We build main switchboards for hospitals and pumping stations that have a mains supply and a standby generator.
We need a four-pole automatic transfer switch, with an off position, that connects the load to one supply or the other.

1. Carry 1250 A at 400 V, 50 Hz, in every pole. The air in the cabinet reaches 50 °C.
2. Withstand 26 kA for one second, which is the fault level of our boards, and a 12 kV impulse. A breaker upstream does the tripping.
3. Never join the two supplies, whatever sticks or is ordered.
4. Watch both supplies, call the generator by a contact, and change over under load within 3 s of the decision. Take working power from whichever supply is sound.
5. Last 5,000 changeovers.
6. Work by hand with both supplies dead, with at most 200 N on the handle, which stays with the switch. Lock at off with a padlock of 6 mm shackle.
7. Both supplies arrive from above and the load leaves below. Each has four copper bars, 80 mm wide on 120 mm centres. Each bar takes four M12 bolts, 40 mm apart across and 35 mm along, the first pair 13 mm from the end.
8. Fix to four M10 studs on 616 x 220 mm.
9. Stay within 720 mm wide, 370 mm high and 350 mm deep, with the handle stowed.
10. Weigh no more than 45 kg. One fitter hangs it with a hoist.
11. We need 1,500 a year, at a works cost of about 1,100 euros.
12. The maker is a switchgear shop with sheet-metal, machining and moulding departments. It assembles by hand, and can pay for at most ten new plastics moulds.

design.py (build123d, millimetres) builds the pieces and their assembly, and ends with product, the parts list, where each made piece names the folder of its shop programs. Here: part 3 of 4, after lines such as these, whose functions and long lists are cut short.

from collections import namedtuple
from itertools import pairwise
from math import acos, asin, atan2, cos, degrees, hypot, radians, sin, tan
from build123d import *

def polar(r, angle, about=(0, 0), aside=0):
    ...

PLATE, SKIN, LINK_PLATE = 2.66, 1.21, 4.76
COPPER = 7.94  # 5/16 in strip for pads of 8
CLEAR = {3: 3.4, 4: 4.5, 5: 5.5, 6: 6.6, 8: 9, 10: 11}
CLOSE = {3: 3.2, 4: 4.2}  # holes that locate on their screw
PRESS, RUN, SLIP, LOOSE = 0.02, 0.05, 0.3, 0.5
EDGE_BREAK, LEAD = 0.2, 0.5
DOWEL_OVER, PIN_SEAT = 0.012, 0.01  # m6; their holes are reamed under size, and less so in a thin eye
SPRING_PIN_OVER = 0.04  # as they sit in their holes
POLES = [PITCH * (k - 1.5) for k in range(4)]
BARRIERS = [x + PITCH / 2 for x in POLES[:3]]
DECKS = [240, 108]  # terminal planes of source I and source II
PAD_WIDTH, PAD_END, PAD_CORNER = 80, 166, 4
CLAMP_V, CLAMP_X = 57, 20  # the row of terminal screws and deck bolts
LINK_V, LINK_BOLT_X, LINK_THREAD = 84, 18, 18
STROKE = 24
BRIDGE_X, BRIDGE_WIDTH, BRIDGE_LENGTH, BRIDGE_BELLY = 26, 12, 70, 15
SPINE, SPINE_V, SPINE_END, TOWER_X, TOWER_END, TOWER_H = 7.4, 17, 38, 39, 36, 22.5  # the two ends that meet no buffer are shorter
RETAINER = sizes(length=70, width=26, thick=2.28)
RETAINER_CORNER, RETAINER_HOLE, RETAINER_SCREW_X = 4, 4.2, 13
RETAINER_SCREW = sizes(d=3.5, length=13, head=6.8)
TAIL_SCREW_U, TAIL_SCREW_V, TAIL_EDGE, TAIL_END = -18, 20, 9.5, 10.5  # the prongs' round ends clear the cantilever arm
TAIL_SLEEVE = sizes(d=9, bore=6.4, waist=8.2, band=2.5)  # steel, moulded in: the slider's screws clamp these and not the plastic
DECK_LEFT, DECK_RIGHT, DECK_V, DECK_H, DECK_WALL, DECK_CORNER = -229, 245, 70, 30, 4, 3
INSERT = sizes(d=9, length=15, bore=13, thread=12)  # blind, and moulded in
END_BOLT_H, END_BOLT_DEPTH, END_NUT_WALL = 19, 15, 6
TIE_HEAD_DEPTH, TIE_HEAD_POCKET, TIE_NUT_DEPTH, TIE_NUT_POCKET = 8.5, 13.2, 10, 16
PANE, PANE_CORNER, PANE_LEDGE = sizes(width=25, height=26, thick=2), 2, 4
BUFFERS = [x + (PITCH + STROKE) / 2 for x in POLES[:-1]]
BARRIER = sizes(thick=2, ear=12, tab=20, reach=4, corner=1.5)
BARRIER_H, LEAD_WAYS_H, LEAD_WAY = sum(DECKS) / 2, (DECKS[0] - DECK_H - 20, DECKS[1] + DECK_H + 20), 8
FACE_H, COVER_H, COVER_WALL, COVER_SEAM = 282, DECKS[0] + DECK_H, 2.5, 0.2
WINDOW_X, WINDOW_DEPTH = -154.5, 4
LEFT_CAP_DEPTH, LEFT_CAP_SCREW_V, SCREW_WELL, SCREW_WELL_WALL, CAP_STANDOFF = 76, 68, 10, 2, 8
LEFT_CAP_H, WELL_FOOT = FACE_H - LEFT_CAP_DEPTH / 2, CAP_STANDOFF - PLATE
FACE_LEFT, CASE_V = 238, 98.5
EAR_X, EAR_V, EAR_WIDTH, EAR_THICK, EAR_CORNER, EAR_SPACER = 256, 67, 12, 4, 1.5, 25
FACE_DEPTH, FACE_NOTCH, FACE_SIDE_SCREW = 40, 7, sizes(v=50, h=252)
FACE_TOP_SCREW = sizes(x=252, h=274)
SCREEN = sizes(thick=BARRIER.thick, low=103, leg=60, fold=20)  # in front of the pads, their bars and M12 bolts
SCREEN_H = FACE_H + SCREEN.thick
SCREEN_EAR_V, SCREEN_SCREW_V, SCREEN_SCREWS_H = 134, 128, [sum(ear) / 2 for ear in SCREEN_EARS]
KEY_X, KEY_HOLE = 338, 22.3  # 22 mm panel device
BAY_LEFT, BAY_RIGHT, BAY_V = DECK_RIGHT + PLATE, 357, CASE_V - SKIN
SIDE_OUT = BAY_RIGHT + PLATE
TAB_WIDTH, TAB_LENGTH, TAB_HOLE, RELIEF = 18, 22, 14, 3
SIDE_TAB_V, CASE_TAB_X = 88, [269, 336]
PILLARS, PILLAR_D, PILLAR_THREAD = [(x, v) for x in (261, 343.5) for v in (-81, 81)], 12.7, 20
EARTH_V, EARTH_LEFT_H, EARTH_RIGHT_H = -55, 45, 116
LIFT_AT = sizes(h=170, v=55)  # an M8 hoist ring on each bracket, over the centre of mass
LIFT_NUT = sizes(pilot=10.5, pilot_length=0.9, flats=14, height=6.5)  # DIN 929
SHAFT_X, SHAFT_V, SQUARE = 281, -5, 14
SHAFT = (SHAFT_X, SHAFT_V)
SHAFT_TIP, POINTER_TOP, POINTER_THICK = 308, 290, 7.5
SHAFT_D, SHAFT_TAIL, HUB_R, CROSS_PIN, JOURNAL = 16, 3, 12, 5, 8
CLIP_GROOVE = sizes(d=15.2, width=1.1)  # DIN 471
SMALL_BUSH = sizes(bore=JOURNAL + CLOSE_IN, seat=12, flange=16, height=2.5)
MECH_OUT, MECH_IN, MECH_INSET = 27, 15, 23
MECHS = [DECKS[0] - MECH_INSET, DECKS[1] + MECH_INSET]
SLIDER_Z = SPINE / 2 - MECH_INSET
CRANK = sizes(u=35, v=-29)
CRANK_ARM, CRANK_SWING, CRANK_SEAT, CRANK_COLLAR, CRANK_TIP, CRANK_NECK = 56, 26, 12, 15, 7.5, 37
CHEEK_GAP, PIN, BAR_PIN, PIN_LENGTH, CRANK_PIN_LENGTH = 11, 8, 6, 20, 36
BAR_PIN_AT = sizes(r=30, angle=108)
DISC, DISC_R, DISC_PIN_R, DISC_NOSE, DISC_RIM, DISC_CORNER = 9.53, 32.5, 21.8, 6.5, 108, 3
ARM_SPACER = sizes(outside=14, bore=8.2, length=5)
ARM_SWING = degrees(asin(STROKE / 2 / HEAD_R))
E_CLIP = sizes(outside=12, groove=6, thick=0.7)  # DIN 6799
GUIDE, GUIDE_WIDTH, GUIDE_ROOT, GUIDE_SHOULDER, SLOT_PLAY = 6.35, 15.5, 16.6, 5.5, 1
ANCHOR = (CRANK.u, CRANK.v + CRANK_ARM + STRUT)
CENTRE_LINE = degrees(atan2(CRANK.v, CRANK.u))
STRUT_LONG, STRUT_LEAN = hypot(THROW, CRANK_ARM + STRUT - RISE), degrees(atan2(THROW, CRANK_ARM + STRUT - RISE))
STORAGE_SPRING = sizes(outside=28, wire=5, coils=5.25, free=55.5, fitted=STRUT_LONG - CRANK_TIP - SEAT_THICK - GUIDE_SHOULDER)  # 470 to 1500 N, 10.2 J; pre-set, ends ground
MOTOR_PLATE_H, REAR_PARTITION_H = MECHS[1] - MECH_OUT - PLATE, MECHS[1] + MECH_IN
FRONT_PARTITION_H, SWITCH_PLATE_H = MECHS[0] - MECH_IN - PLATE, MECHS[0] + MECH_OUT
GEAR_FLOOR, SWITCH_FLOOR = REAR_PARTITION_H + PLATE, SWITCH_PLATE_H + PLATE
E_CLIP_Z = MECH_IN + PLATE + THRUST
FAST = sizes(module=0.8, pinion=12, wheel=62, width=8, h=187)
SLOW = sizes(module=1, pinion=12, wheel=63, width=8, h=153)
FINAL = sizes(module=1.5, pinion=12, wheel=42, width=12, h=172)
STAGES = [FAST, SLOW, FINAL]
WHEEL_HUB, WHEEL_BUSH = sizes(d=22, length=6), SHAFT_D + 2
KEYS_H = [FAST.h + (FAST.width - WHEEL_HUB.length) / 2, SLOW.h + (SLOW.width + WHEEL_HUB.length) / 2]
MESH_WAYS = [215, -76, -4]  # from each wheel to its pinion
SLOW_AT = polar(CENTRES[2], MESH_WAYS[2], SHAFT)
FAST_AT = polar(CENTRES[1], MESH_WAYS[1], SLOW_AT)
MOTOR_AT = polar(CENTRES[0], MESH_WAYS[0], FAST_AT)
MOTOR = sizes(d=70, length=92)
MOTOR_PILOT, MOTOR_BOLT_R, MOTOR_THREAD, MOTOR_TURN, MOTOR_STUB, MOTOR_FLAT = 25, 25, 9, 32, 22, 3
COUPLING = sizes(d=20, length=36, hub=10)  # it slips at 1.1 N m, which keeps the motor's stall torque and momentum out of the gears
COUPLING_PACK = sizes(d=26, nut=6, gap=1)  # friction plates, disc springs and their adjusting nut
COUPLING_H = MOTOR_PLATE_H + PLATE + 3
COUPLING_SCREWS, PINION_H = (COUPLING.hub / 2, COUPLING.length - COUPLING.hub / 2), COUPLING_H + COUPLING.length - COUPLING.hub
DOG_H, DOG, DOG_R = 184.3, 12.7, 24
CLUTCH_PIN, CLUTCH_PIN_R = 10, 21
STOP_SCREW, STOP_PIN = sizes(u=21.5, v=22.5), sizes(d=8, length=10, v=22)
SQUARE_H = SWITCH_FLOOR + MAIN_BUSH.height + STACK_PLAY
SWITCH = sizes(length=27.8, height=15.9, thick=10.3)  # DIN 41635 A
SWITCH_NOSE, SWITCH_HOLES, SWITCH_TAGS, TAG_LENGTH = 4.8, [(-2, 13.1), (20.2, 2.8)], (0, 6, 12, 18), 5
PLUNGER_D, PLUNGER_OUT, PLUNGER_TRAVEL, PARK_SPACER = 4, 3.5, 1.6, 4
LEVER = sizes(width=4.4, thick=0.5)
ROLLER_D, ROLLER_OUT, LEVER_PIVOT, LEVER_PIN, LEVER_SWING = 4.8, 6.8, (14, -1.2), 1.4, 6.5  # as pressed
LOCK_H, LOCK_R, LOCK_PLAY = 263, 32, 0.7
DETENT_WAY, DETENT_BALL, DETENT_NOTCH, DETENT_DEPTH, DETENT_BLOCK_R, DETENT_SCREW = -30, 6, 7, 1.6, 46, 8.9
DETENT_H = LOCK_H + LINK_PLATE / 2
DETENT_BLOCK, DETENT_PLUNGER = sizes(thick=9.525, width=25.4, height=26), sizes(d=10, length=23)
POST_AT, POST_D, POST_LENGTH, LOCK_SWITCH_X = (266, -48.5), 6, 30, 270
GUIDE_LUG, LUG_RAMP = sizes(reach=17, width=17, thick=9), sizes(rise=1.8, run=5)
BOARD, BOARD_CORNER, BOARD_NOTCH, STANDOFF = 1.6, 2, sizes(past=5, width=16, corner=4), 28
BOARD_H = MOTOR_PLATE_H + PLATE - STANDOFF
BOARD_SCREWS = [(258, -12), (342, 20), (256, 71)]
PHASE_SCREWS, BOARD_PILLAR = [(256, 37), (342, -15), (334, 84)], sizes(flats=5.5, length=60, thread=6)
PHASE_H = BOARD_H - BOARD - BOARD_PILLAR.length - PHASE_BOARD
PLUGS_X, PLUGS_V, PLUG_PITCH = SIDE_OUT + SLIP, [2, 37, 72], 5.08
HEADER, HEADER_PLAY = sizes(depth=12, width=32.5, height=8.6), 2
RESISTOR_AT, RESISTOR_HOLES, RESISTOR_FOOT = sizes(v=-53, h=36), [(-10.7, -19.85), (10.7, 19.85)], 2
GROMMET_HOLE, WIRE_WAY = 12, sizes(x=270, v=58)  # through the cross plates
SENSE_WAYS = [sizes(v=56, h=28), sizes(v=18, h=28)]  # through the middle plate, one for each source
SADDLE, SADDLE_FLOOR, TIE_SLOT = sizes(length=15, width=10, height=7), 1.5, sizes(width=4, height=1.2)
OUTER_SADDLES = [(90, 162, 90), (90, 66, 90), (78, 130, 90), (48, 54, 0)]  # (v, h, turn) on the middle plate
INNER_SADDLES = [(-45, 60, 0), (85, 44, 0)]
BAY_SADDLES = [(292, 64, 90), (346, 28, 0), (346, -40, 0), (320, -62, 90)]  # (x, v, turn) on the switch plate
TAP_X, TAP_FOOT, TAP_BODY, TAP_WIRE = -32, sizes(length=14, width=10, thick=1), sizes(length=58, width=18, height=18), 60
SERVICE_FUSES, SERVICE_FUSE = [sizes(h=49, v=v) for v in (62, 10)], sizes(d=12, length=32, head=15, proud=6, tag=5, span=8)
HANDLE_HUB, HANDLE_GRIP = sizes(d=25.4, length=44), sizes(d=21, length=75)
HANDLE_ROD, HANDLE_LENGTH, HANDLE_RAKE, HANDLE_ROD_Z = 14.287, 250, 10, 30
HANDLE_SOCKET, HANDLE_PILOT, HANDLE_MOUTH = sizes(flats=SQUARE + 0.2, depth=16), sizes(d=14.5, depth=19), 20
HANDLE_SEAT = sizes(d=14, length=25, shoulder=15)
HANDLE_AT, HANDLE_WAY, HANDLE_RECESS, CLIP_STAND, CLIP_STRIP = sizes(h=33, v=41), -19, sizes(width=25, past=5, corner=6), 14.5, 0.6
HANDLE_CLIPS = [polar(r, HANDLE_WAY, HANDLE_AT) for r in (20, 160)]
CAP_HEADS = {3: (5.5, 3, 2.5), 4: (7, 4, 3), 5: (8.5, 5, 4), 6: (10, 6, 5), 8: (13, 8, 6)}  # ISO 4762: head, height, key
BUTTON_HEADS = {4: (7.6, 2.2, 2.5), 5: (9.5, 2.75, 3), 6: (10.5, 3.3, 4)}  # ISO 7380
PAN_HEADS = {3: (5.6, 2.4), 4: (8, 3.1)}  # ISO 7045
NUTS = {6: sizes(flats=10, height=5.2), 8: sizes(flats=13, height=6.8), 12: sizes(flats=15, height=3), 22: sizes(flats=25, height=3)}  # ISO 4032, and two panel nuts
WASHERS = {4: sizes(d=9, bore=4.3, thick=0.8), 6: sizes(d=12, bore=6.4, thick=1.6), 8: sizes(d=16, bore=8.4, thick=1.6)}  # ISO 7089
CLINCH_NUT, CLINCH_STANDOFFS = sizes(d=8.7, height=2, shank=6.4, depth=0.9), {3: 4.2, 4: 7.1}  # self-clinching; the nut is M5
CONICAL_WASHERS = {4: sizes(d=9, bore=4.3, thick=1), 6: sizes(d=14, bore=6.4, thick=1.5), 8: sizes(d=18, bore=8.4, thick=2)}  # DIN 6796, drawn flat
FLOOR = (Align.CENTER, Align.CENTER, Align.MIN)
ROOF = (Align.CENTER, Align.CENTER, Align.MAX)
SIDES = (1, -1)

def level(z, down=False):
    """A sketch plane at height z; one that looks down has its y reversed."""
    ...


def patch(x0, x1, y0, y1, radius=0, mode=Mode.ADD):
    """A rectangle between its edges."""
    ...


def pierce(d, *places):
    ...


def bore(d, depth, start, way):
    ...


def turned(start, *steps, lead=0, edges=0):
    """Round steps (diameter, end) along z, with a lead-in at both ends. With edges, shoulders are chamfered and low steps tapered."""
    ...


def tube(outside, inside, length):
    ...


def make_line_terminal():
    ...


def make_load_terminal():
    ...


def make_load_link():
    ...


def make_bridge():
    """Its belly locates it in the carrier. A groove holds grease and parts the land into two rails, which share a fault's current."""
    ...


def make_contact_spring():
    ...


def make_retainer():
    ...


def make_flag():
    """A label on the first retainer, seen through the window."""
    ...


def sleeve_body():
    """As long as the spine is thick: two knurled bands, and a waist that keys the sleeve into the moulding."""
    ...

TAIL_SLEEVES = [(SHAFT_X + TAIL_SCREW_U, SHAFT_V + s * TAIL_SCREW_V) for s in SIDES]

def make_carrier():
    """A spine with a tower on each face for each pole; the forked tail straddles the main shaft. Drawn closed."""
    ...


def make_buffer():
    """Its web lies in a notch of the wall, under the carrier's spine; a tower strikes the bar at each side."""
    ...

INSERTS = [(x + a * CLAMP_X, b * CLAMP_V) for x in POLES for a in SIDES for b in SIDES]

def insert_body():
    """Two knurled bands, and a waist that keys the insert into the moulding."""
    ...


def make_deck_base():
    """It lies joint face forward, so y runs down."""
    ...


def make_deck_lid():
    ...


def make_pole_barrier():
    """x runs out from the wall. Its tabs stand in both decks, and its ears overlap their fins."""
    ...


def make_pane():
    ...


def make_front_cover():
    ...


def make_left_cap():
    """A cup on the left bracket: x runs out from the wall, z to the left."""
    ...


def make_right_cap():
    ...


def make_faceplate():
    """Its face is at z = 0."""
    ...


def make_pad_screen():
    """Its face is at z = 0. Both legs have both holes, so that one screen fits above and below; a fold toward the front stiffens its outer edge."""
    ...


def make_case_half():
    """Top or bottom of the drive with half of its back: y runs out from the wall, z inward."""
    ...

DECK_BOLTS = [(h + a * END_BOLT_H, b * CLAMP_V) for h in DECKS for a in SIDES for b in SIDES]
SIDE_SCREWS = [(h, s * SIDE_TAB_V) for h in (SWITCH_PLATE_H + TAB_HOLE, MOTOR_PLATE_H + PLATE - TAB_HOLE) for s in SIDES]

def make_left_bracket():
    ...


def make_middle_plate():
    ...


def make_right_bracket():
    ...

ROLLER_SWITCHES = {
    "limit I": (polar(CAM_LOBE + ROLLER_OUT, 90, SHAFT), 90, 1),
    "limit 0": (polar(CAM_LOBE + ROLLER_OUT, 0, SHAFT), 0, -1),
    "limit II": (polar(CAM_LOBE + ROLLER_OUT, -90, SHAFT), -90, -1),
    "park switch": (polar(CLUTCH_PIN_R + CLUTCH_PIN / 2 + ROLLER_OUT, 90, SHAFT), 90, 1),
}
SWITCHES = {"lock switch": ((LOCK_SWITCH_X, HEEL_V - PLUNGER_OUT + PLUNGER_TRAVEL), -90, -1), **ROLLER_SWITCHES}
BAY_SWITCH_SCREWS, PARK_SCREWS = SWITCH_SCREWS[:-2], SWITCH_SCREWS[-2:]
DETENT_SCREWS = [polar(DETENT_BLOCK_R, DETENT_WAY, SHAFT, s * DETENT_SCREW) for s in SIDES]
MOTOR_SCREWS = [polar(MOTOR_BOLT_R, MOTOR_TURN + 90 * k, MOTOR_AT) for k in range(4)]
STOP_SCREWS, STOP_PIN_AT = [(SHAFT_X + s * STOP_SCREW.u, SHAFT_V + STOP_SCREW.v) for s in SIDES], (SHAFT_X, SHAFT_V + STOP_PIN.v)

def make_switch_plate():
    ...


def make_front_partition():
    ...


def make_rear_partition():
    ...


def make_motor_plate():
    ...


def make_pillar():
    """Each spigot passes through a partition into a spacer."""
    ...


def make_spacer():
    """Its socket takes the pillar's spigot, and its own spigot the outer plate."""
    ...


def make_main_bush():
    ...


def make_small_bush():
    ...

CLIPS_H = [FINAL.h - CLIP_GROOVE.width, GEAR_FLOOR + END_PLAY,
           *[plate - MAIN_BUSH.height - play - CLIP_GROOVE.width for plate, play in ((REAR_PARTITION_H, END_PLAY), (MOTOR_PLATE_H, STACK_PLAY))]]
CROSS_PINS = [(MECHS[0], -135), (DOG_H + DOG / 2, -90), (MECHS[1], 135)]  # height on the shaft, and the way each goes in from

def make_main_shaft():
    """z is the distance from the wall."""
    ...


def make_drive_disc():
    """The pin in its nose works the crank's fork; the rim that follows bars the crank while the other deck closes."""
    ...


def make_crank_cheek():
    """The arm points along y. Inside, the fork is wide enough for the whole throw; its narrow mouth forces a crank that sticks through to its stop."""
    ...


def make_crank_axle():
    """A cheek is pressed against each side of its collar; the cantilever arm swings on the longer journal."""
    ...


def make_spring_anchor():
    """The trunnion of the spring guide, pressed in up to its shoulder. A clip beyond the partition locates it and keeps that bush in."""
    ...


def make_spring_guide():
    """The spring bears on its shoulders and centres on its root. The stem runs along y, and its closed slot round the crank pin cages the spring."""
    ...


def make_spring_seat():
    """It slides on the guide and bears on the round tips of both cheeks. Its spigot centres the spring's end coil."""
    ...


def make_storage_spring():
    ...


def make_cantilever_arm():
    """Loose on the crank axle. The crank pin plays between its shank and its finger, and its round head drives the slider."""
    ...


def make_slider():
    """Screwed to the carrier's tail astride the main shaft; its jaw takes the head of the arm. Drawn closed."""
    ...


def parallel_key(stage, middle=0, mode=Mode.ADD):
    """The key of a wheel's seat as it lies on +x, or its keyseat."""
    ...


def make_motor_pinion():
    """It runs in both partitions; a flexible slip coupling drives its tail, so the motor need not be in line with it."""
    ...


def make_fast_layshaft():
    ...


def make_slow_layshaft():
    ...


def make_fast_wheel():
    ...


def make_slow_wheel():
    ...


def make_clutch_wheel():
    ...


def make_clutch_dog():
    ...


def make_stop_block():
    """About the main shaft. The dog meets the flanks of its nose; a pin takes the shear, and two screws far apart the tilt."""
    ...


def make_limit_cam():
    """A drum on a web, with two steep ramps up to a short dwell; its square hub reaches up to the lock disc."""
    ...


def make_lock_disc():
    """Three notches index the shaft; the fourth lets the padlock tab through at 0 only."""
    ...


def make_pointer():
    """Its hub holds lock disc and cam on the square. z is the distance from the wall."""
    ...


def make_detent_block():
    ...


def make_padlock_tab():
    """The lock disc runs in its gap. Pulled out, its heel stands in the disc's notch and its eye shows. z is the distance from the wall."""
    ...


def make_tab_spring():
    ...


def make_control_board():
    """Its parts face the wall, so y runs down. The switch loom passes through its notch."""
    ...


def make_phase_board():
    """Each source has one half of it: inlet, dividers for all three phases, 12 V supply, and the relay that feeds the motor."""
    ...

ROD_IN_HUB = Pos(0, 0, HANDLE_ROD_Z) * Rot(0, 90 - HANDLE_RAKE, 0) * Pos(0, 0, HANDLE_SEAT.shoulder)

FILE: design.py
def make_handle_hub():
    """A socket for the 14 mm square; the lever is pressed in across its head and rises away from the cover."""
    with BuildPart() as part:
        turned(0, HANDLE_HUB, lead=2 * LEAD)
        bore(*HANDLE_PILOT, (0, 0, 0), (0, 0, 1))
        Cone(HANDLE_MOUTH / 2, 0, HANDLE_MOUTH / 2 / tan(radians(59)), align=FLOOR, mode=Mode.SUBTRACT)  # the mouth is countersunk out to the square's corners
        Box(HANDLE_SOCKET.flats, *HANDLE_SOCKET, align=FLOOR, mode=Mode.SUBTRACT)
        with Locations(ROD_IN_HUB):
            Cylinder(HANDLE_SEAT.d / 2, 2 * HANDLE_SEAT.shoulder, align=ROOF, mode=Mode.SUBTRACT)
    return part.part


def make_handle_lever():
    with BuildPart() as part:
        turned(-HANDLE_SEAT.length, (HANDLE_SEAT.d + 2 * PRESS, 0), (HANDLE_ROD, HANDLE_LENGTH), lead=2 * LEAD, edges=EDGE_BREAK)
    return part.part


# Bought parts


def hexagon(flats, z, height, mode=Mode.ADD):
    with BuildSketch(level(z)) as plan:
        RegularPolygon(flats / 2, 6, major_radius=False)
    extrude(plan.sketch, height, mode=mode)


def domed(d, length, head, height, rim, crown):
    with BuildSketch(Plane.XZ) as half:
        with BuildLine():
            Polyline((crown, height), (0, height), (0, -length), (d / 2, -length), (d / 2, 0), (head / 2, 0), (head / 2, rim))
            RadiusArc((crown, height), (head / 2, rim), head / 2)
        make_face()
    revolve(half.sketch, Axis.Z)


def make_cap_screw(d, length):
    head, height, key = CAP_HEADS[d]
    with BuildPart() as part:
        turned(-length, (d, 0), (head, height), lead=0.4)
        hexagon(key, height / 2, height, Mode.SUBTRACT)
    return part.part


def make_button_screw(d, length):
    head, height, key = BUTTON_HEADS[d]
    with BuildPart() as part:
        domed(d, length, head, height, 0.4, 0.62 * key)
        hexagon(key, 0.4 * height, height, Mode.SUBTRACT)
    return part.part


def make_pan_screw(d, length):
    head, height = PAN_HEADS[d]
    with BuildPart() as part:
        domed(d, length, head, height, 0.45 * height, 0.3 * head)
        with BuildSketch(level(0.4 * height)):
            Rectangle(d, d / 4)
            Rectangle(d / 4, d)
        extrude(amount=height, mode=Mode.SUBTRACT)
    return part.part


def make_retainer_screw():
    """The top of its countersunk head is at z = 0."""
    d, length, head = RETAINER_SCREW
    with BuildPart() as part:
        turned(-length, (d, 0))
        Cone(d / 2, head / 2, (head - d) / 2, align=ROOF)
        with BuildSketch():
            Rectangle(d, d / 4)
            Rectangle(d / 4, d)
        extrude(amount=-d / 3, mode=Mode.SUBTRACT)
    return part.part


def make_set_screw(length):
    with BuildPart() as part:
        turned(-length, (4, 0), lead=0.4)
        hexagon(2, -2, 2, Mode.SUBTRACT)
    return part.part


def make_earth_bolt():
    with BuildPart() as part:
        turned(-25, (8, 0))
        hexagon(13, 0, 5.3)
    return part.part


def make_nut(d):
    flats, height = NUTS[d]
    with BuildPart() as part:
        hexagon(flats, 0, height)
        bore(d, height, (0, 0, 0), (0, 0, 1))
    return part.part


def make_lifting_nut():
    pilot, length, flats, height = LIFT_NUT
    with BuildPart() as part:
        hexagon(flats, 0, height)
        turned(-length, (pilot - 2 * RUN, 0))
        bore(8, length + height, (0, 0, -length), (0, 0, 1))
    return part.part


def make_dowel(d, length):
    with BuildPart() as part:
        turned(0, (d + DOWEL_OVER, length), lead=0.4)
    return part.part


def make_spring_pin(d, length):
    with BuildPart() as part:
        turned(0, (d + SPRING_PIN_OVER, length), lead=LEAD)
        bore(d / 2, length, (0, 0, 0), (0, 0, 1))
    return part.part


def make_coupling():
    """Two hubs and the friction pack between them; they turn as one unless the switch jams"""
    (d, length, hub), (pack, nut, gap) = COUPLING, COUPLING_PACK
    with BuildPart() as part:
        turned(0, (d, hub), (pack, hub + nut), (d, hub + nut + gap), (pack, length - hub), (d, length), lead=LEAD)
        bore(JOURNAL, length, (0, 0, 0), (0, 0, 1))
        for z in COUPLING_SCREWS:
            bore(4, d, (0, 0, z), (1, 0, 0))
    return part.part


def make_wheel_key(stage):
    with BuildPart() as part:
        parallel_key(stage)
    return part.part


def make_insert():
    with BuildPart() as part:
        add(insert_body())
        bore(6, INSERT.bore, (0, 0, 0), (0, 0, 1))
    return part.part


def make_tail_sleeve():
    with BuildPart() as part:
        add(sleeve_body())
        bore(TAIL_SLEEVE.bore, SPINE, (0, 0, -SPINE / 2), (0, 0, 1))
    return part.part


def make_circlip():
    with BuildPart() as part:
        with BuildSketch():
            Circle(9.8)
            patch(-5, 5, -11.5, -7, 1.5)
            pierce(CLIP_GROOVE.d, (0, 0))
            patch(-0.8, 0.8, -12, 0, mode=Mode.SUBTRACT)
            pierce(1.7, (-2.8, -9.5), (2.8, -9.5))
        extrude(amount=1)
    return part.part


def make_e_clip():
    outside, groove, thick = E_CLIP
    with BuildPart() as part:
        with BuildSketch():
            Circle(outside / 2)
            pierce(groove, (0, 0))
            patch(0, outside, -0.44 * groove, 0.44 * groove, mode=Mode.SUBTRACT)
        extrude(amount=thick)
    return part.part


def make_standoff(d, length):
    return tube(CLINCH_STANDOFFS[d], d, length)


def make_board_pillar():
    flats, length, thread = BOARD_PILLAR
    with BuildPart() as part:
        hexagon(flats, 0, length)
        turned(-thread, (3, 0))
        bore(3, thread + 2, (0, 0, length), (0, 0, -1))
    return part.part


def make_clinch_nut():
    d, height, shank, depth = CLINCH_NUT
    with BuildPart() as part:
        turned(-depth, (shank, 0), (d, height))
        bore(5, depth + height, (0, 0, -depth), (0, 0, 1))
    return part.part


def make_grommet():
    with BuildPart() as part:
        turned(-1.5, (GROMMET_HOLE + 2, 0), (GROMMET_HOLE, PLATE), (GROMMET_HOLE + 3, PLATE + 1.5), lead=0.8)
        bore(9, 10, (0, 0, -2), (0, 0, 1))
    return part.part


def make_tie_saddle():
    """The bundle lies along y."""
    length, width, height = SADDLE
    with BuildPart() as part:
        with BuildSketch(Plane.XZ) as side:
            patch(-length / 2, length / 2, 0, height)
            fillet(side.vertices().group_by(Axis.Y)[-1], 1)
            pierce(2 * length, (0, height + length - 0.8))
        extrude(amount=width / 2, both=True)
        with Locations((0, 0, SADDLE_FLOOR + PAN_HEADS[3][1])):
            Box(length, *TIE_SLOT, align=FLOOR)
        bore(CLEAR[3], SADDLE_FLOOR, (0, 0, 0), (0, 0, 1))
        bore(6.2, height, (0, 0, SADDLE_FLOOR), (0, 0, 1))
    return part.part


def make_tap_fuse_holder():
    """Its foot is screwed to the terminal at the origin; the lead's clamp is at the far end, behind the fuse's drawer."""
    start, (length, width, height) = TAP_FOOT.length / 2, TAP_BODY
    with BuildPart() as part:
        Box(*TAP_FOOT, align=FLOOR)
        bore(CLEAR[4], TAP_FOOT.thick, (0, 0, 0), (0, 0, 1))
        with BuildSketch():
            patch(start, start + length, -width / 2, width / 2, 2)
        extrude(amount=height)
        with BuildSketch(level(height)):
            patch(start + 3, start + 46, -6.5, 6.5, 2)
        extrude(amount=2)
        bore(4, 9, (TAP_WIRE, 0, height), (0, 0, -1))
    return part.part


def make_panel_fuse_holder():
    """The panel's face is at z = 0; a slotted bayonet cap outside, two solder tags inside."""
    d, length, head, proud, tag, span = SERVICE_FUSE
    with BuildPart() as part:
        turned(-length, (d - 1, -10), (d, 0), (head, proud / 2), (d - 1, proud), lead=LEAD)
        with Locations((0, 0, proud)):
            Box(1.2, 8, 1.5, align=ROOF, mode=Mode.SUBTRACT)
        with Locations(*[(0, s * span / 2, -length) for s in SIDES]):
            Box(3, 0.5, tag, align=ROOF)
    return part.part


def make_motor():
    """Its flange is at z = 0."""
    d, length = MOTOR
    with BuildPart() as part:
        turned(-length, (d, 16 - length), (d - 1, -10), (d, 0), (MOTOR_PILOT, 2.5), lead=0.8)
        bore(JOURNAL + 0.05, 30, (0, 0, -20), (0, 0, 1))
        with PolarLocations(MOTOR_BOLT_R, 4):
            Cylinder(2.5, MOTOR_THREAD, align=ROOF, mode=Mode.SUBTRACT)
    return part.part


def make_motor_shaft():
    with BuildPart() as part:
        turned(-20, (JOURNAL - 0.02, MOTOR_STUB), lead=LEAD)
        with Locations((MOTOR_FLAT + 1, 0, MOTOR_STUB)):
            Box(2, JOURNAL, 15, align=ROOF, mode=Mode.SUBTRACT)
    return part.part


def make_microswitch():
    """The plunger stands out of the face y = 0, toward -y; two solder tags for each circuit at the back."""
    length, height, thick = SWITCH
    with BuildPart() as part:
        with BuildSketch():
            patch(-SWITCH_NOSE, length - SWITCH_NOSE, 0, height, 2)
            pierce(3.1, *SWITCH_HOLES)
        extrude(amount=thick / 2, both=True)
        with Locations(*[(x, height + TAG_LENGTH / 2) for x in SWITCH_TAGS]):
            Box(0.5, TAG_LENGTH, 4)
        bore(PLUNGER_D + 0.1, 6, (0, 0, 0), (0, 1, 0))
    return part.part


def make_switch_plunger():
    with BuildPart() as part:
        with Locations(Plane((0, PLUNGER_D / 2 - PLUNGER_OUT, 0), z_dir=(0, 1, 0))):
            Sphere(PLUNGER_D / 2)
            Cylinder(PLUNGER_D / 2, 6, align=FLOOR)
    return part.part


def make_roller_switch():
    """The same case, with two ears for the lever's pin."""
    x, y = LEVER_PIVOT
    with BuildPart() as part:
        add(make_microswitch())
        for s in SIDES:
            with BuildSketch(level(s * (LEVER.width / 2 + 0.1))):
                patch(x - 2, x + 2, y - 1.5, 2, 1)
                pierce(LEVER_PIN + RUN, LEVER_PIVOT)
            extrude(amount=s * 2)
    return part.part


def make_roller_lever():
    """Lever, roller and button, about the lever's pin."""
    (x, y), (width, thick) = LEVER_PIVOT, LEVER
    axle = ROLLER_D / 2 - ROLLER_OUT - y
    with BuildPart() as part:
        with BuildSketch():
            patch(-x, 0, -thick / 2, thick / 2)
            patch(-x - 1.2, -x + 1.2, axle, thick / 2)
            with Locations((-x, axle)):
                Circle(ROLLER_D / 2)
        extrude(amount=width / 2, both=True)
        Cylinder(LEVER_PIN / 2, 2 * width)
        with Locations(Plane((-x, 0, 0), z_dir=(0, 1, 0))):
            Cylinder(1, 3, align=FLOOR)
    return part.part


def make_detent_plunger():
    with BuildPart() as part:
        turned(0, DETENT_PLUNGER, lead=0.8)
        bore(DETENT_BALL + 0.1, 6.2, (0, 0, 0), (0, 0, 1))
        hexagon(5, 19, 4, Mode.SUBTRACT)
    return part.part


def make_detent_ball():
    with BuildPart() as part:
        Sphere(DETENT_BALL / 2)
    return part.part


def make_key_switch():
    """The panel's face is at z = 0."""
    with BuildPart() as part:
        turned(-12, (22, 0), (28, 4), lead=1.5)
        bore(21, 1, (0, 0, 3), (0, 0, 1))
        bore(17.1, 16, (0, 0, -10), (0, 0, 1))
        with Locations((0, 0, 4)), PolarLocations(12, 4):
            Box(4, 2, 1.2, mode=Mode.SUBTRACT)
    return part.part


def make_key_contact_block():
    with BuildPart() as part:
        turned(-23, (19, -12))
        with Locations(*[(0, s * 4, -23) for s in SIDES]):
            Box(3, 0.5, 4, align=ROOF)
    return part.part


def make_key_barrel():
    with BuildPart() as part:
        turned(-10, (17, 4), lead=0.6)
        with Locations((0, 0, 4)):
            Cone(2.5, 4, 1.2, align=ROOF, mode=Mode.SUBTRACT)
            Box(1.8, 8.5, 12, align=ROOF, mode=Mode.SUBTRACT)
    return part.part


def make_header():
    """Its mouth is at x = 0, its foot on the board at z = 0."""
    depth, width, height = HEADER
    with BuildPart() as part:
        with Locations((-depth / 2, 0)):
            Box(*HEADER, align=FLOOR)
        with Locations((0, 0, height / 2)):
            Box(16, width - 1.8, height - 1.8, mode=Mode.SUBTRACT)
    return part.part


def make_plug():
    _, width, height = HEADER
    with BuildPart() as part:
        with Locations((5, 0)):
            Box(10, width - 2, 15, align=FLOOR)
        with Locations((-4, 0, height / 2)):
            Box(8, width - 1.8, height - 1.8 + 2 * PRESS)
        for v in (PLUG_PITCH * (k - 2.5) for k in range(6)):
            bore(3.2, 7, (10, v, height / 2), (-1, 0, 0))
            bore(3.8, 4, (5, v, 15), (0, 0, -1))
    return part.part


def make_brake_resistor():
    with BuildPart() as part:
        Box(16, 50, 16, align=FLOOR)
        chamfer(part.edges().filter_by(Axis.Y).group_by(Axis.Z)[-1], 3)
        with Locations(*[(s * 8, 0, 2) for s in SIDES]):
            Box(1, 50, 14, align=FLOOR, mode=Mode.SUBTRACT)
        with BuildSketch(), Locations(*RESISTOR_HOLES):
            Rectangle(7.6, 10)
            Circle(1.6, mode=Mode.SUBTRACT)
        extrude(amount=RESISTOR_FOOT)
        with Locations((0, 0, 8)):
            Cylinder(1, 68, rotation=(90, 0, 0))
    return part.part


def make_tool_clip(d):
    """Its foot is on z = 0, and it grips a rod along y."""
    r, t, mouth = d / 2, CLIP_STRIP, 0.36 * d
    with BuildPart() as part:
        with BuildSketch(Plane.XZ):
            patch(-mouth - t, mouth + t, 0, CLIP_STAND + r + 1)
            with Locations((0, CLIP_STAND)):
                Circle(r + t)
            pierce(d - 2 * PRESS, (0, CLIP_STAND))
            patch(-mouth, mouth, t, 2 * CLIP_STAND, mode=Mode.SUBTRACT)
        extrude(amount=6, both=True)
        bore(CLEAR[4], t, (0, 0, 0), (0, 0, 1))
    return part.part


def make_handle_grip():
    """The lever's end is at z = 0."""
    d, length = HANDLE_GRIP
    with BuildPart() as part:
        turned(-length, (d, 4))
        fillet(part.edges().filter_by(GeomType.CIRCLE), 3)
        bore(HANDLE_ROD - 0.1, length, (0, 0, 0), (0, 0, -1))
    return part.part


# Places

FRONT, BACK, LEFT, RIGHT, UP, DOWN = Rot(0, 0, 0), Rot(180, 0, 0), Rot(0, -90, 0), Rot(0, 90, 0), Rot(-90, 0, 0), Rot(90, 0, 0)


def spot(x, v, h):
    return [x, -h, PAD_END + v]


def at(x, v, h, facing=FRONT, turn=0):
    """A piece at (x, v, h) with its z facing that way, then turned anticlockwise as seen from the front."""
    return Pos(*spot(x, v, h)) * Rot(90, 0, 0) * Rot(0, 0, turn) * facing


def toward(angle):
    return [cos(radians(angle)), 0, sin(radians(angle))]


def meshed(stage, wheel_turn):
    """The turn at which a pinion's gap takes its wheel's tooth."""
    _, small, large, *_ = STAGES[stage]
    return MESH_WAYS[stage] + 180 + 180 / small + (MESH_WAYS[stage] - wheel_turn) * large / small


def copies(name, count, lot=0):
    """The names of one lot of a piece's copies."""
    return [f"{name}-{lot * count + k + 1}" for k in range(count)]


if __name__ == "__main__":
    # Source I is closed and source II open
    shifts, swings = [0, STROKE], [1, -1]
    mechs = [at(*SHAFT, MECHS[0], BACK), at(*SHAFT, MECHS[1])]
    discs = [m * Rot(0, 0, CENTRE_LINE + a) for m, a in zip(mechs, (-45, 135))]
    cranks = [m * Pos(*CRANK) * Rot(0, 0, s * CRANK_SWING) for m, s in zip(mechs, swings)]
    struts = [m * Pos(*ANCHOR) * Rot(0, 0, -s * STRUT_LEAN) * DOWN for m, s in zip(mechs, swings)]
    seats = [p * Pos(0, 0, GUIDE_SHOULDER + STORAGE_SPRING.fitted) for p in struts]
    towers = [at(x + shift, 0, h, face) for h, shift in zip(DECKS, shifts) for face in (FRONT, BACK) for x in POLES]
    clamps = [at(*place, h) for h in DECKS for place in INSERTS]
    ties = [at(x, s * CLAMP_V, h) for h in DECKS for x in BARRIERS for s in SIDES]
    deck_ends = [at(x, v, h, face) for x, face in ((DECK_LEFT, LEFT), (DECK_RIGHT, RIGHT)) for h, v in DECK_BOLTS]
    link_bolts = [at(x + s * LINK_BOLT_X, -LINK_V, h, face) * Pos(0, 0, COPPER / 2) for h, face in zip(DECKS, (FRONT, BACK)) for x in POLES for s in SIDES]
    earths = [at(DECK_LEFT - PLATE, EARTH_V, EARTH_LEFT_H, LEFT), at(SIDE_OUT, EARTH_V, EARTH_RIGHT_H, RIGHT)]
    earth_stack = NUTS[8].height + 2 * WASHERS[8].thick
    slow_turn = meshed(2, 0)
    fast_turn = meshed(1, slow_turn)
    motor_turn = meshed(0, fast_turn) % 30 - 90
    switch_hs = [SWITCH_FLOOR + SWITCH.thick / 2] * 4 + [FRONT_PARTITION_H - PARK_SPACER - SWITCH.thick / 2]
    lock_switch, *rollers = [at(*place, h, Rot(0, 90 - 90 * side, 0), way - 90) for (place, way, side), h in zip(SWITCHES.values(), switch_hs)]
    presses = [LEVER_SWING * (name in ("limit I", "park switch")) for name in ROLLER_SWITCHES]
    levers = [p * Pos(*LEVER_PIVOT) * Rot(0, 0, LEVER_SWING - press) for p, press in zip(rollers, presses)]
    detent = at(*SHAFT, DETENT_H, RIGHT, DETENT_WAY)

    stowage, *clips = [at(DECK_LEFT - PLATE, v, h, LEFT) * Rot(0, 0, HANDLE_WAY - 90) for h, v in (HANDLE_AT, *HANDLE_CLIPS)]
    lever = stowage * Pos(0, 0, CLIP_STAND) * UP * Rot(0, 0, 180)
    sockets = [at(PLUGS_X, v, BOARD_H - BOARD, BACK) for v in PLUGS_V]
    case_x = sum(CASE_TAB_X) / 2
    taps = [at(x + TAP_X, LINK_V, h, face) * Pos(0, 0, COPPER / 2) for h, face in zip(DECKS, (BACK, FRONT)) for x in POLES]
    service_fuses = [at(SIDE_OUT, v, h, RIGHT) for h, v in SERVICE_FUSES]
    pillar_ends = [at(*p, h, face) for h, face in ((SWITCH_FLOOR, FRONT), (MOTOR_PLATE_H, BACK)) for p in PILLARS]
    saddles = [*[at(x, v, h, face) * Rot(0, 0, turn) for x, face, places in ((DECK_RIGHT, LEFT, OUTER_SADDLES), (BAY_LEFT, RIGHT, INNER_SADDLES)) for v, h, turn in places],
               *[at(x, v, SWITCH_FLOOR, turn=turn) for x, v, turn in BAY_SADDLES]]
    resistor = at(BAY_LEFT, *RESISTOR_AT, RIGHT)

    deck_base, deck_lid, pane, carrier = make_deck_base(), make_deck_lid(), make_pane(), make_carrier()
    line_terminal, load_terminal, load_link = make_line_terminal(), make_load_terminal(), make_load_link()
    bridge, contact_spring, retainer, flag, buffer = make_bridge(), make_contact_spring(), make_retainer(), make_flag(), make_buffer()
    pillar, spacer, main_bush, small_bush, case_half = make_pillar(), make_spacer(), make_main_bush(), make_small_bush(), make_case_half()
    drive_disc, crank_cheek, crank_axle, slider = make_drive_disc(), make_crank_cheek(), make_crank_axle(), make_slider()
    spring_anchor, spring_guide, spring_seat, storage_spring = make_spring_anchor(), make_spring_guide(), make_spring_seat(), make_storage_spring()
    cantilever_arm, arm_spacer, circlip, e_clip = make_cantilever_arm(), tube(*ARM_SPACER), make_circlip(), make_e_clip()
    roller_switch, roller_lever, header, plug = make_roller_switch(), make_roller_lever(), make_header(), make_plug()
    standoff, cap_standoff, board_pillar = make_standoff(3, STANDOFF), make_standoff(4, CAP_STANDOFF), make_board_pillar()
    grommet, earth_bolt, clinch_nut = make_grommet(), make_earth_bolt(), make_clinch_nut()
    tie_saddle, lifting_nut, pole_barrier, pad_screen = make_tie_saddle(), make_lifting_nut(), make_pole_barrier(), make_pad_screen()
    tap_fuse_holder, panel_fuse_holder, handle_clip = make_tap_fuse_holder(), make_panel_fuse_holder(), make_tool_clip(HANDLE_ROD)
    insert, tail_sleeve, retainer_screw, ear_spacer = make_insert(), make_tail_sleeve(), make_retainer_screw(), tube(POST_D, CLOSE[4], EAR_SPACER)
    cap = {size: make_cap_screw(*size) for size in ((3, 6), (4, 30), (5, 10), (6, 20), (6, 50), (6, 60), (8, 25))}
    button = {size: make_button_screw(*size) for size in ((4, 30), (4, 35), (5, 8), (6, 8), (6, 12), (6, 16))}
    pan = {size: make_pan_screw(*size) for size in ((3, 6), (3, 14), (3, 20), (4, 5), (4, 6), (4, 8))}
    dowel = {size: make_dowel(*size) for size in ((PIN, CRANK_PIN_LENGTH), (PIN, PIN_LENGTH), (CLUTCH_PIN, PIN_LENGTH))}
    cross_pin, interlock_pin = make_spring_pin(CROSS_PIN, 2 * HUB_R), make_spring_pin(BAR_PIN, PIN_LENGTH)
    nut, washer = {d: make_nut(d) for d in NUTS}, {d: tube(*size) for d, size in WASHERS.items()}
    conical = {d: tube(*size) for d, size in CONICAL_WASHERS.items()}

    assembly = Compound(children=[
        at(DECK_LEFT, 0, 0, LEFT) * make_left_bracket(),  # Left bracket-1
        at(BAY_LEFT, 0, 0, LEFT) * make_middle_plate(),  # Middle plate-1
        at(SIDE_OUT, 0, 0, LEFT) * make_right_bracket(),  # Right bracket-1
        *[p * Pos(0, 0, -PLATE) * BACK * earth_bolt for p in earths],  # Earth bolt
        *[p * Pos(0, 0, z) * nut[8] for p in earths for z in (0, earth_stack + CONICAL_WASHERS[8].thick)],  # Earth nut
        *[p * Pos(0, 0, NUTS[8].height + k * WASHERS[8].thick) * washer[8] for p in earths for k in range(2)],  # Earth washer
        *[p * Pos(0, 0, earth_stack) * conical[8] for p in earths],  # Earth lock washer
        *[at(x, LIFT_AT.v, LIFT_AT.h, face) * lifting_nut for x, face in ((DECK_LEFT, RIGHT), (BAY_RIGHT, LEFT))],  # Lifting nut

        *[at(0, 0, h + COPPER / 2, BACK) * deck_base for h in DECKS],  # Deck base
        *[at(0, 0, h + COPPER / 2) * deck_lid for h in DECKS],  # Deck lid
        *[at(WINDOW_X, 0, h + DECK_H - PANE.thick) * pane for h in DECKS],  # Pane
        *[at(x, 0, h - COPPER / 2) * line_terminal for h in DECKS for x in POLES],  # Line terminal
        *[at(x, 0, h - COPPER / 2) * load_terminal for h in DECKS for x in POLES],  # Load terminal
        *[p * Pos(0, 0, -COPPER / 2) * BACK * insert for p in clamps],  # Insert
        *[p * Pos(0, 0, COPPER / 2) * conical[6] for p in clamps],  # Terminal washer
        *[p * Pos(0, 0, COPPER / 2 + CONICAL_WASHERS[6].thick) * cap[6, 20] for p in clamps],  # Terminal screw
        *[p * Pos(0, 0, DECK_H - TIE_HEAD_DEPTH) * washer[6] for p in ties],  # Tie washer
        *[p * Pos(0, 0, DECK_H - TIE_HEAD_DEPTH + WASHERS[6].thick) * cap[6, 50] for p in ties],  # Tie bolt
        *[p * Pos(0, 0, TIE_NUT_DEPTH - DECK_H) * BACK * washer[6] for p in ties],  # Tie washer
        *[p * Pos(0, 0, TIE_NUT_DEPTH - DECK_H - WASHERS[6].thick) * BACK * nut[6] for p in ties],  # Tie nut
        *[p * Pos(0, 0, PLATE) * button[6, 16] for p in deck_ends],  # Deck bolt
        *[p * Pos(0, 0, -END_NUT_WALL) * BACK * washer[6] for p in deck_ends],  # Deck washer
        *[p * Pos(0, 0, -END_NUT_WALL - WASHERS[6].thick) * BACK * nut[6] for p in deck_ends],  # Deck nut
        *[at(x, -LINK_V, DECKS[1] + COPPER / 2) * load_link for x in POLES],  # Load link
        *[p * conical[8] for p in link_bolts],  # Link washer
        *[p * Pos(0, 0, CONICAL_WASHERS[8].thick) * cap[8, 25] for p in link_bolts],  # Link bolt
        *[p * tap_fuse_holder for p in taps],  # Tap fuse holder
        *[p * Pos(0, 0, TAP_FOOT.thick) * conical[4] for p in taps],  # Sense washer
        *[p * Pos(0, 0, TAP_FOOT.thick + CONICAL_WASHERS[4].thick) * pan[4, 8] for p in taps],  # Sense screw
        *[at(x + BARRIER.thick / 2, 0, BARRIER_H, LEFT) * pole_barrier for x in BUFFERS],  # Pole barrier

        *[at(x, 0, h, face) * Pos(0, 0, COPPER / 2) * buffer for h in DECKS for face in (BACK, FRONT) for x in BUFFERS],  # Buffer
        *[at(shift, 0, h) * carrier for h, shift in zip(DECKS, shifts)],  # Carrier
        *[at(x + shift, v, h) * tail_sleeve for h, shift in zip(DECKS, shifts) for x, v in TAIL_SLEEVES],  # Tail sleeve
        *[p * Pos(s * BRIDGE_X, 0, COPPER / 2) * bridge for p in towers for s in SIDES],  # Bridge
        *[p * Pos(s * BRIDGE_X, 0, 1.5 * COPPER) * contact_spring for p in towers for s in SIDES],  # Contact spring
        *[p * Pos(0, 0, TOWER_H) * retainer for p in towers],  # Retainer
        *[p * Pos(0, 0, TOWER_H + RETAINER.thick) * flag for p in towers[::8]],  # Flag
        *[p * Pos(s * RETAINER_SCREW_X, 0, TOWER_H + RETAINER.thick) * retainer_screw for p in towers for s in SIDES],  # Retainer screw

        at(0, 0, SWITCH_PLATE_H) * make_switch_plate(),  # Switch plate-1
        at(0, 0, FRONT_PARTITION_H) * make_front_partition(),  # Front partition-1
        at(0, 0, REAR_PARTITION_H) * make_rear_partition(),  # Rear partition-1
        at(0, 0, MOTOR_PLATE_H) * make_motor_plate(),  # Motor plate-1
        *[at(*p, GEAR_FLOOR) * pillar for p in PILLARS],  # Pillar
        *[at(*p, h, face) * spacer for h, face in ((FRONT_PARTITION_H + PLATE, FRONT), (REAR_PARTITION_H, BACK)) for p in PILLARS],  # Spacer
        *[p * washer[6] for p in pillar_ends],  # Pillar washer
        *[p * Pos(0, 0, WASHERS[6].thick) * cap[6, 60] for p in pillar_ends],  # Pillar screw
        *[at(*SHAFT, h, face) * main_bush for h, face in ((SWITCH_FLOOR, FRONT), (FRONT_PARTITION_H, BACK), (REAR_PARTITION_H, BACK), (MOTOR_PLATE_H, BACK))],  # Main bush
        *[m * Pos(*CRANK, z) * face * small_bush for m in mechs for z, face in ((-MECH_OUT, FRONT), (MECH_IN, BACK))],  # Small bush
        *[at(*p, FRONT_PARTITION_H, BACK) * small_bush for p in (SLOW_AT, FAST_AT, MOTOR_AT)],  # Small bush
        *[at(*p, GEAR_FLOOR) * small_bush for p in (SLOW_AT, FAST_AT, MOTOR_AT)],  # Small bush
        *[m * Pos(*ANCHOR, z) * small_bush for m in mechs for z in (-MECH_OUT, MECH_IN + PLATE)],  # Small bush
        *[at(x, v, h, face) * button[5, 8] for x, face in ((DECK_RIGHT, LEFT), (SIDE_OUT, RIGHT)) for h, v in SIDE_SCREWS],  # Frame screw
        *[at(x, v, h, face) * Pos(0, 0, PLATE) * clinch_nut for x, face in ((BAY_LEFT, RIGHT), (BAY_RIGHT, LEFT)) for h, v in SIDE_SCREWS],  # Frame nut
        *[at(*WIRE_WAY, h) * grommet for h in (SWITCH_PLATE_H, FRONT_PARTITION_H, REAR_PARTITION_H, MOTOR_PLATE_H)],  # Grommet
        *[at(BAY_LEFT, *way, LEFT) * grommet for way in SENSE_WAYS],  # Grommet
        *[p * tie_saddle for p in saddles],  # Tie saddle
        *[p * Pos(0, 0, SADDLE_FLOOR) * pan[3, 6] for p in saddles],  # Saddle screw

        at(*SHAFT, 0) * make_main_shaft(),  # Main shaft-1
        *[at(*SHAFT, h, RIGHT, way) * Pos(0, 0, -HUB_R) * cross_pin for h, way in CROSS_PINS],  # Cross pin
        *[p * drive_disc for p in discs],  # Drive disc
        *[p * Pos(DISC_PIN_R, 0, -PIN_LENGTH / 2) * dowel[PIN, PIN_LENGTH] for p in discs],  # Drive pin
        *[p * crank_axle for p in cranks],  # Crank axle
        *[p * Pos(0, 0, z) * crank_cheek for p in cranks for z in (-CHEEK_GAP / 2 - LINK_PLATE, CHEEK_GAP / 2)],  # Crank cheek
        *[p * Pos(0, CRANK_ARM, SLIDER_Z + 2 * SLIP) * dowel[PIN, CRANK_PIN_LENGTH] for p in cranks],  # Crank pin
        *[p * Pos(*polar(*BAR_PIN_AT), -PIN_LENGTH / 2) * interlock_pin for p in cranks],  # Interlock pin
        *[m * Pos(*ANCHOR) * spring_anchor for m in mechs],  # Spring anchor
        *[m * Pos(*ANCHOR, E_CLIP_Z) * Rot(0, 0, -90) * e_clip for m in mechs],  # Anchor clip
        *[p * DOWN * spring_guide for p in struts],  # Spring guide
        *[p * Pos(0, 0, GUIDE_SHOULDER) * storage_spring for p in struts],  # Storage spring
        *[p * spring_seat for p in seats],  # Spring seat
        *[m * Pos(*CRANK, SLIDER_Z) * Rot(0, 0, s * ARM_SWING) * cantilever_arm for m, s in zip(mechs, swings)],  # Cantilever arm
        *[m * Pos(*CRANK, SMALL_BUSH.height - MECH_OUT + 2 * RUN) * arm_spacer for m in mechs],  # Arm spacer
        *[m * Pos(shift, 0, SLIDER_Z) * slider for m, shift in zip(mechs, shifts)],  # Slider
        *[m * Pos(shift + TAIL_SCREW_U, s * TAIL_SCREW_V, SLIDER_Z - SPINE) * BACK * button[6, 12] for m, shift in zip(mechs, shifts) for s in SIDES],  # Slider screw

        at(*MOTOR_AT, MOTOR_PLATE_H, turn=MOTOR_TURN) * make_motor(),  # Motor-1
        at(*MOTOR_AT, MOTOR_PLATE_H, turn=motor_turn) * make_motor_shaft(),  # Motor shaft-1
        *[at(*p, MOTOR_PLATE_H + PLATE) * cap[5, 10] for p in MOTOR_SCREWS],  # Motor screw
        at(*MOTOR_AT, 0, turn=motor_turn) * make_motor_pinion(),  # Motor pinion-1
        at(*MOTOR_AT, COUPLING_H, turn=motor_turn) * make_coupling(),  # Coupling-1
        *[at(*MOTOR_AT, COUPLING_H + z, RIGHT, motor_turn) * Pos(0, 0, MOTOR_FLAT + 6) * make_set_screw(6) for z in COUPLING_SCREWS],  # Coupling screw
        at(*FAST_AT, 0, turn=fast_turn) * make_fast_layshaft(),  # Fast layshaft-1
        at(*FAST_AT, KEYS_H[0], turn=fast_turn) * make_wheel_key(0),  # Fast wheel key-1
        at(*FAST_AT, FAST.h + FAST.width, BACK, fast_turn) * make_fast_wheel(),  # Fast wheel-1
        at(*SLOW_AT, 0, turn=slow_turn) * make_slow_layshaft(),  # Slow layshaft-1
        at(*SLOW_AT, KEYS_H[1], turn=slow_turn) * make_wheel_key(1),  # Slow wheel key-1
        at(*SLOW_AT, SLOW.h, turn=slow_turn) * make_slow_wheel(),  # Slow wheel-1
        at(*SHAFT, FINAL.h) * make_clutch_wheel(),  # Clutch wheel-1
        at(*SHAFT, FINAL.h) * tube(WHEEL_BUSH + 2 * PRESS, SHAFT_D, FINAL.width),  # Wheel bush-1
        at(*polar(CLUTCH_PIN_R, 90, SHAFT), FINAL.h + SLIP) * dowel[CLUTCH_PIN, PIN_LENGTH],  # Clutch pin-1
        *[at(*SHAFT, h) * circlip for h in CLIPS_H],  # Circlip
        at(*SHAFT, DOG_H) * make_clutch_dog(),  # Clutch dog-1
        at(*SHAFT, FRONT_PARTITION_H - LINK_PLATE) * make_stop_block(),  # Stop block-1
        at(*STOP_PIN_AT, FRONT_PARTITION_H - LINK_PLATE) * make_spring_pin(STOP_PIN.d, STOP_PIN.length),  # Stop pin-1
        *[at(*p, FRONT_PARTITION_H + PLATE) * button[6, 8] for p in STOP_SCREWS],  # Stop screw

        at(*SHAFT, SQUARE_H) * make_limit_cam(),  # Limit cam-1
        at(*SHAFT, LOCK_H) * make_lock_disc(),  # Lock disc-1
        at(*SHAFT, 0) * make_pointer(),  # Pointer-1
        at(*SHAFT, POINTER_TOP - POINTER_THICK / 2, DOWN) * Pos(0, 0, (SQUARE - RUN) / 2 + 10) * make_set_screw(10),  # Pointer screw-1
        lock_switch * make_microswitch(),  # Microswitch-1
        lock_switch * Pos(0, PLUNGER_TRAVEL) * make_switch_plunger(),  # Switch plunger-1
        *[p * roller_switch for p in rollers],  # Roller switch
        *[p * roller_lever for p in levers],  # Roller lever
        *[at(*p, SWITCH_FLOOR + SWITCH.thick) * pan[3, 14] for p in BAY_SWITCH_SCREWS],  # Switch screw
        *[at(*p, FRONT_PARTITION_H, BACK) * tube(POST_D, CLOSE[3], PARK_SPACER) for p in PARK_SCREWS],  # Park spacer
        *[at(*p, FRONT_PARTITION_H - PARK_SPACER - SWITCH.thick, BACK) * pan[3, 20] for p in PARK_SCREWS],  # Park screw
        at(*polar(DETENT_BLOCK_R, DETENT_WAY, SHAFT), SWITCH_FLOOR, turn=DETENT_WAY) * make_detent_block(),  # Detent block-1
        *[at(*p, SWITCH_FLOOR + DETENT_BLOCK.height) * cap[4, 30] for p in DETENT_SCREWS],  # Detent screw
        detent * Pos(0, 0, LOCK_R + SLIP) * make_detent_plunger(),  # Detent plunger-1
        detent * Pos(0, 0, LOCK_R - DETENT_DEPTH + DETENT_BALL / 2) * make_detent_ball(),  # Detent ball-1
        at(0, 0, 0) * make_padlock_tab(),  # Padlock tab-1
        at(*POST_AT, SWITCH_FLOOR) * tube(POST_D, CLOSE[4], POST_LENGTH),  # Tab post-1
        at(*POST_AT, SWITCH_FLOOR + GUIDE_LUG.thick) * make_tab_spring(),  # Tab spring-1
        at(*POST_AT, SWITCH_FLOOR + POST_LENGTH) * washer[4],  # Post washer-1
        at(*POST_AT, SWITCH_FLOOR + POST_LENGTH + WASHERS[4].thick) * button[4, 35],  # Post screw-1
        at(KEY_X, SHAFT_V, FACE_H) * make_key_switch(),  # Key switch-1
        at(KEY_X, SHAFT_V, FACE_H) * make_key_contact_block(),  # Key contact block-1
        at(KEY_X, SHAFT_V, FACE_H) * make_key_barrel(),  # Key barrel-1
        at(KEY_X, SHAFT_V, FACE_H - SKIN, BACK) * nut[22],  # Key nut-1

        at(0, 0, BOARD_H, BACK) * make_control_board(),  # Control board-1
        *[at(*p, MOTOR_PLATE_H + PLATE, BACK) * standoff for p in BOARD_SCREWS + PHASE_SCREWS],  # Standoff
        *[at(*p, BOARD_H - BOARD, BACK) * cap[3, 6] for p in BOARD_SCREWS],  # Board screw
        at(0, 0, PHASE_H) * make_phase_board(),  # Phase board-1
        *[at(*p, BOARD_H - BOARD, BACK) * board_pillar for p in PHASE_SCREWS],  # Board pillar
        *[at(*p, PHASE_H, BACK) * cap[3, 6] for p in PHASE_SCREWS],  # Phase board screw
        *[p * header for p in sockets],  # Header
        *[p * plug for p in sockets],  # Plug
        *[p * panel_fuse_holder for p in service_fuses],  # Panel fuse holder
        *[p * Pos(0, 0, -PLATE) * BACK * nut[12] for p in service_fuses],  # Fuse holder nut
        resistor * make_brake_resistor(),  # Brake resistor-1
        *[resistor * Pos(*p, RESISTOR_FOOT) * pan[3, 6] for p in RESISTOR_HOLES],  # Resistor screw

        at(0, 0, COVER_H) * make_front_cover(),  # Front cover-1
        at(DECK_LEFT - PLATE, 0, LEFT_CAP_H, LEFT) * make_left_cap(),  # Left cap-1
        *[at(DECK_LEFT, s * LEFT_CAP_SCREW_V, LEFT_CAP_H, LEFT) * cap_standoff for s in SIDES],  # Cap standoff
        *[at(DECK_LEFT - CAP_STANDOFF - COVER_WALL, s * LEFT_CAP_SCREW_V, LEFT_CAP_H, LEFT) * pan[4, 8] for s in SIDES],  # Left cap screw
        at(0, 0, COVER_H) * make_right_cap(),  # Right cap-1
        *[at(EAR_X, s * EAR_V, SWITCH_FLOOR) * ear_spacer for s in SIDES],  # Ear spacer
        *[at(EAR_X, s * EAR_V, COVER_H + EAR_THICK) * button[4, 30] for s in SIDES],  # Right cap screw
        *[at(case_x, 0, 0, DOWN, turn) * Pos(0, 0, -CASE_V) * case_half for turn in (0, 180)],  # Case half
        *[at(x, s * CASE_V, h + PLATE - TAB_HOLE, face) * pan[4, 6] for s, face in ((1, UP), (-1, DOWN)) for x in CASE_TAB_X for h in (MOTOR_PLATE_H, FRONT_PARTITION_H)],  # Case screw
        at(0, 0, FACE_H) * make_faceplate(),  # Faceplate-1
        at(FACE_TOP_SCREW.x, CASE_V, FACE_TOP_SCREW.h, UP) * pan[4, 6],  # Face screw-1
        at(CASE_TAB_X[0], -CASE_V, SWITCH_PLATE_H + TAB_HOLE, DOWN) * pan[4, 6],  # Face screw-2
        *[at(SIDE_OUT + SKIN, s * FACE_SIDE_SCREW.v, FACE_SIDE_SCREW.h, RIGHT) * pan[4, 6] for s in SIDES],  # Face screw
        *[at((DECK_LEFT - PLATE + BAY_LEFT) / 2, 0, SCREEN_H, turn=turn) * pad_screen for turn in (0, 180)],  # Pad screen
        *[at(x, s * SCREEN_SCREW_V, h, face) * pan[4, 6] for x, h, face in zip((DECK_LEFT - PLATE - SCREEN.thick, BAY_LEFT + SCREEN.thick), SCREEN_SCREWS_H, (LEFT, RIGHT)) for s in SIDES],  # Screen screw

        *[p * handle_clip for p in clips],  # Handle clip
        *[p * Pos(0, 0, CLIP_STRIP) * pan[4, 5] for p in clips],  # Clip screw
        lever * make_handle_lever(),  # Handle lever-1
        lever * ROD_IN_HUB.inverse() * make_handle_hub(),  # Handle hub-1
        lever * Pos(0, 0, HANDLE_LENGTH) * make_handle_grip(),  # Handle grip-1
    ])

    def made(material, finish, *names, **more):
        return {name: {"folder": name.lower().replace(" ", "_"), "material": material, "finish": finish, **more} for name in names}

    def bought(what, *names, **more):
        return {name: {"bought": what, **more} for name in names}
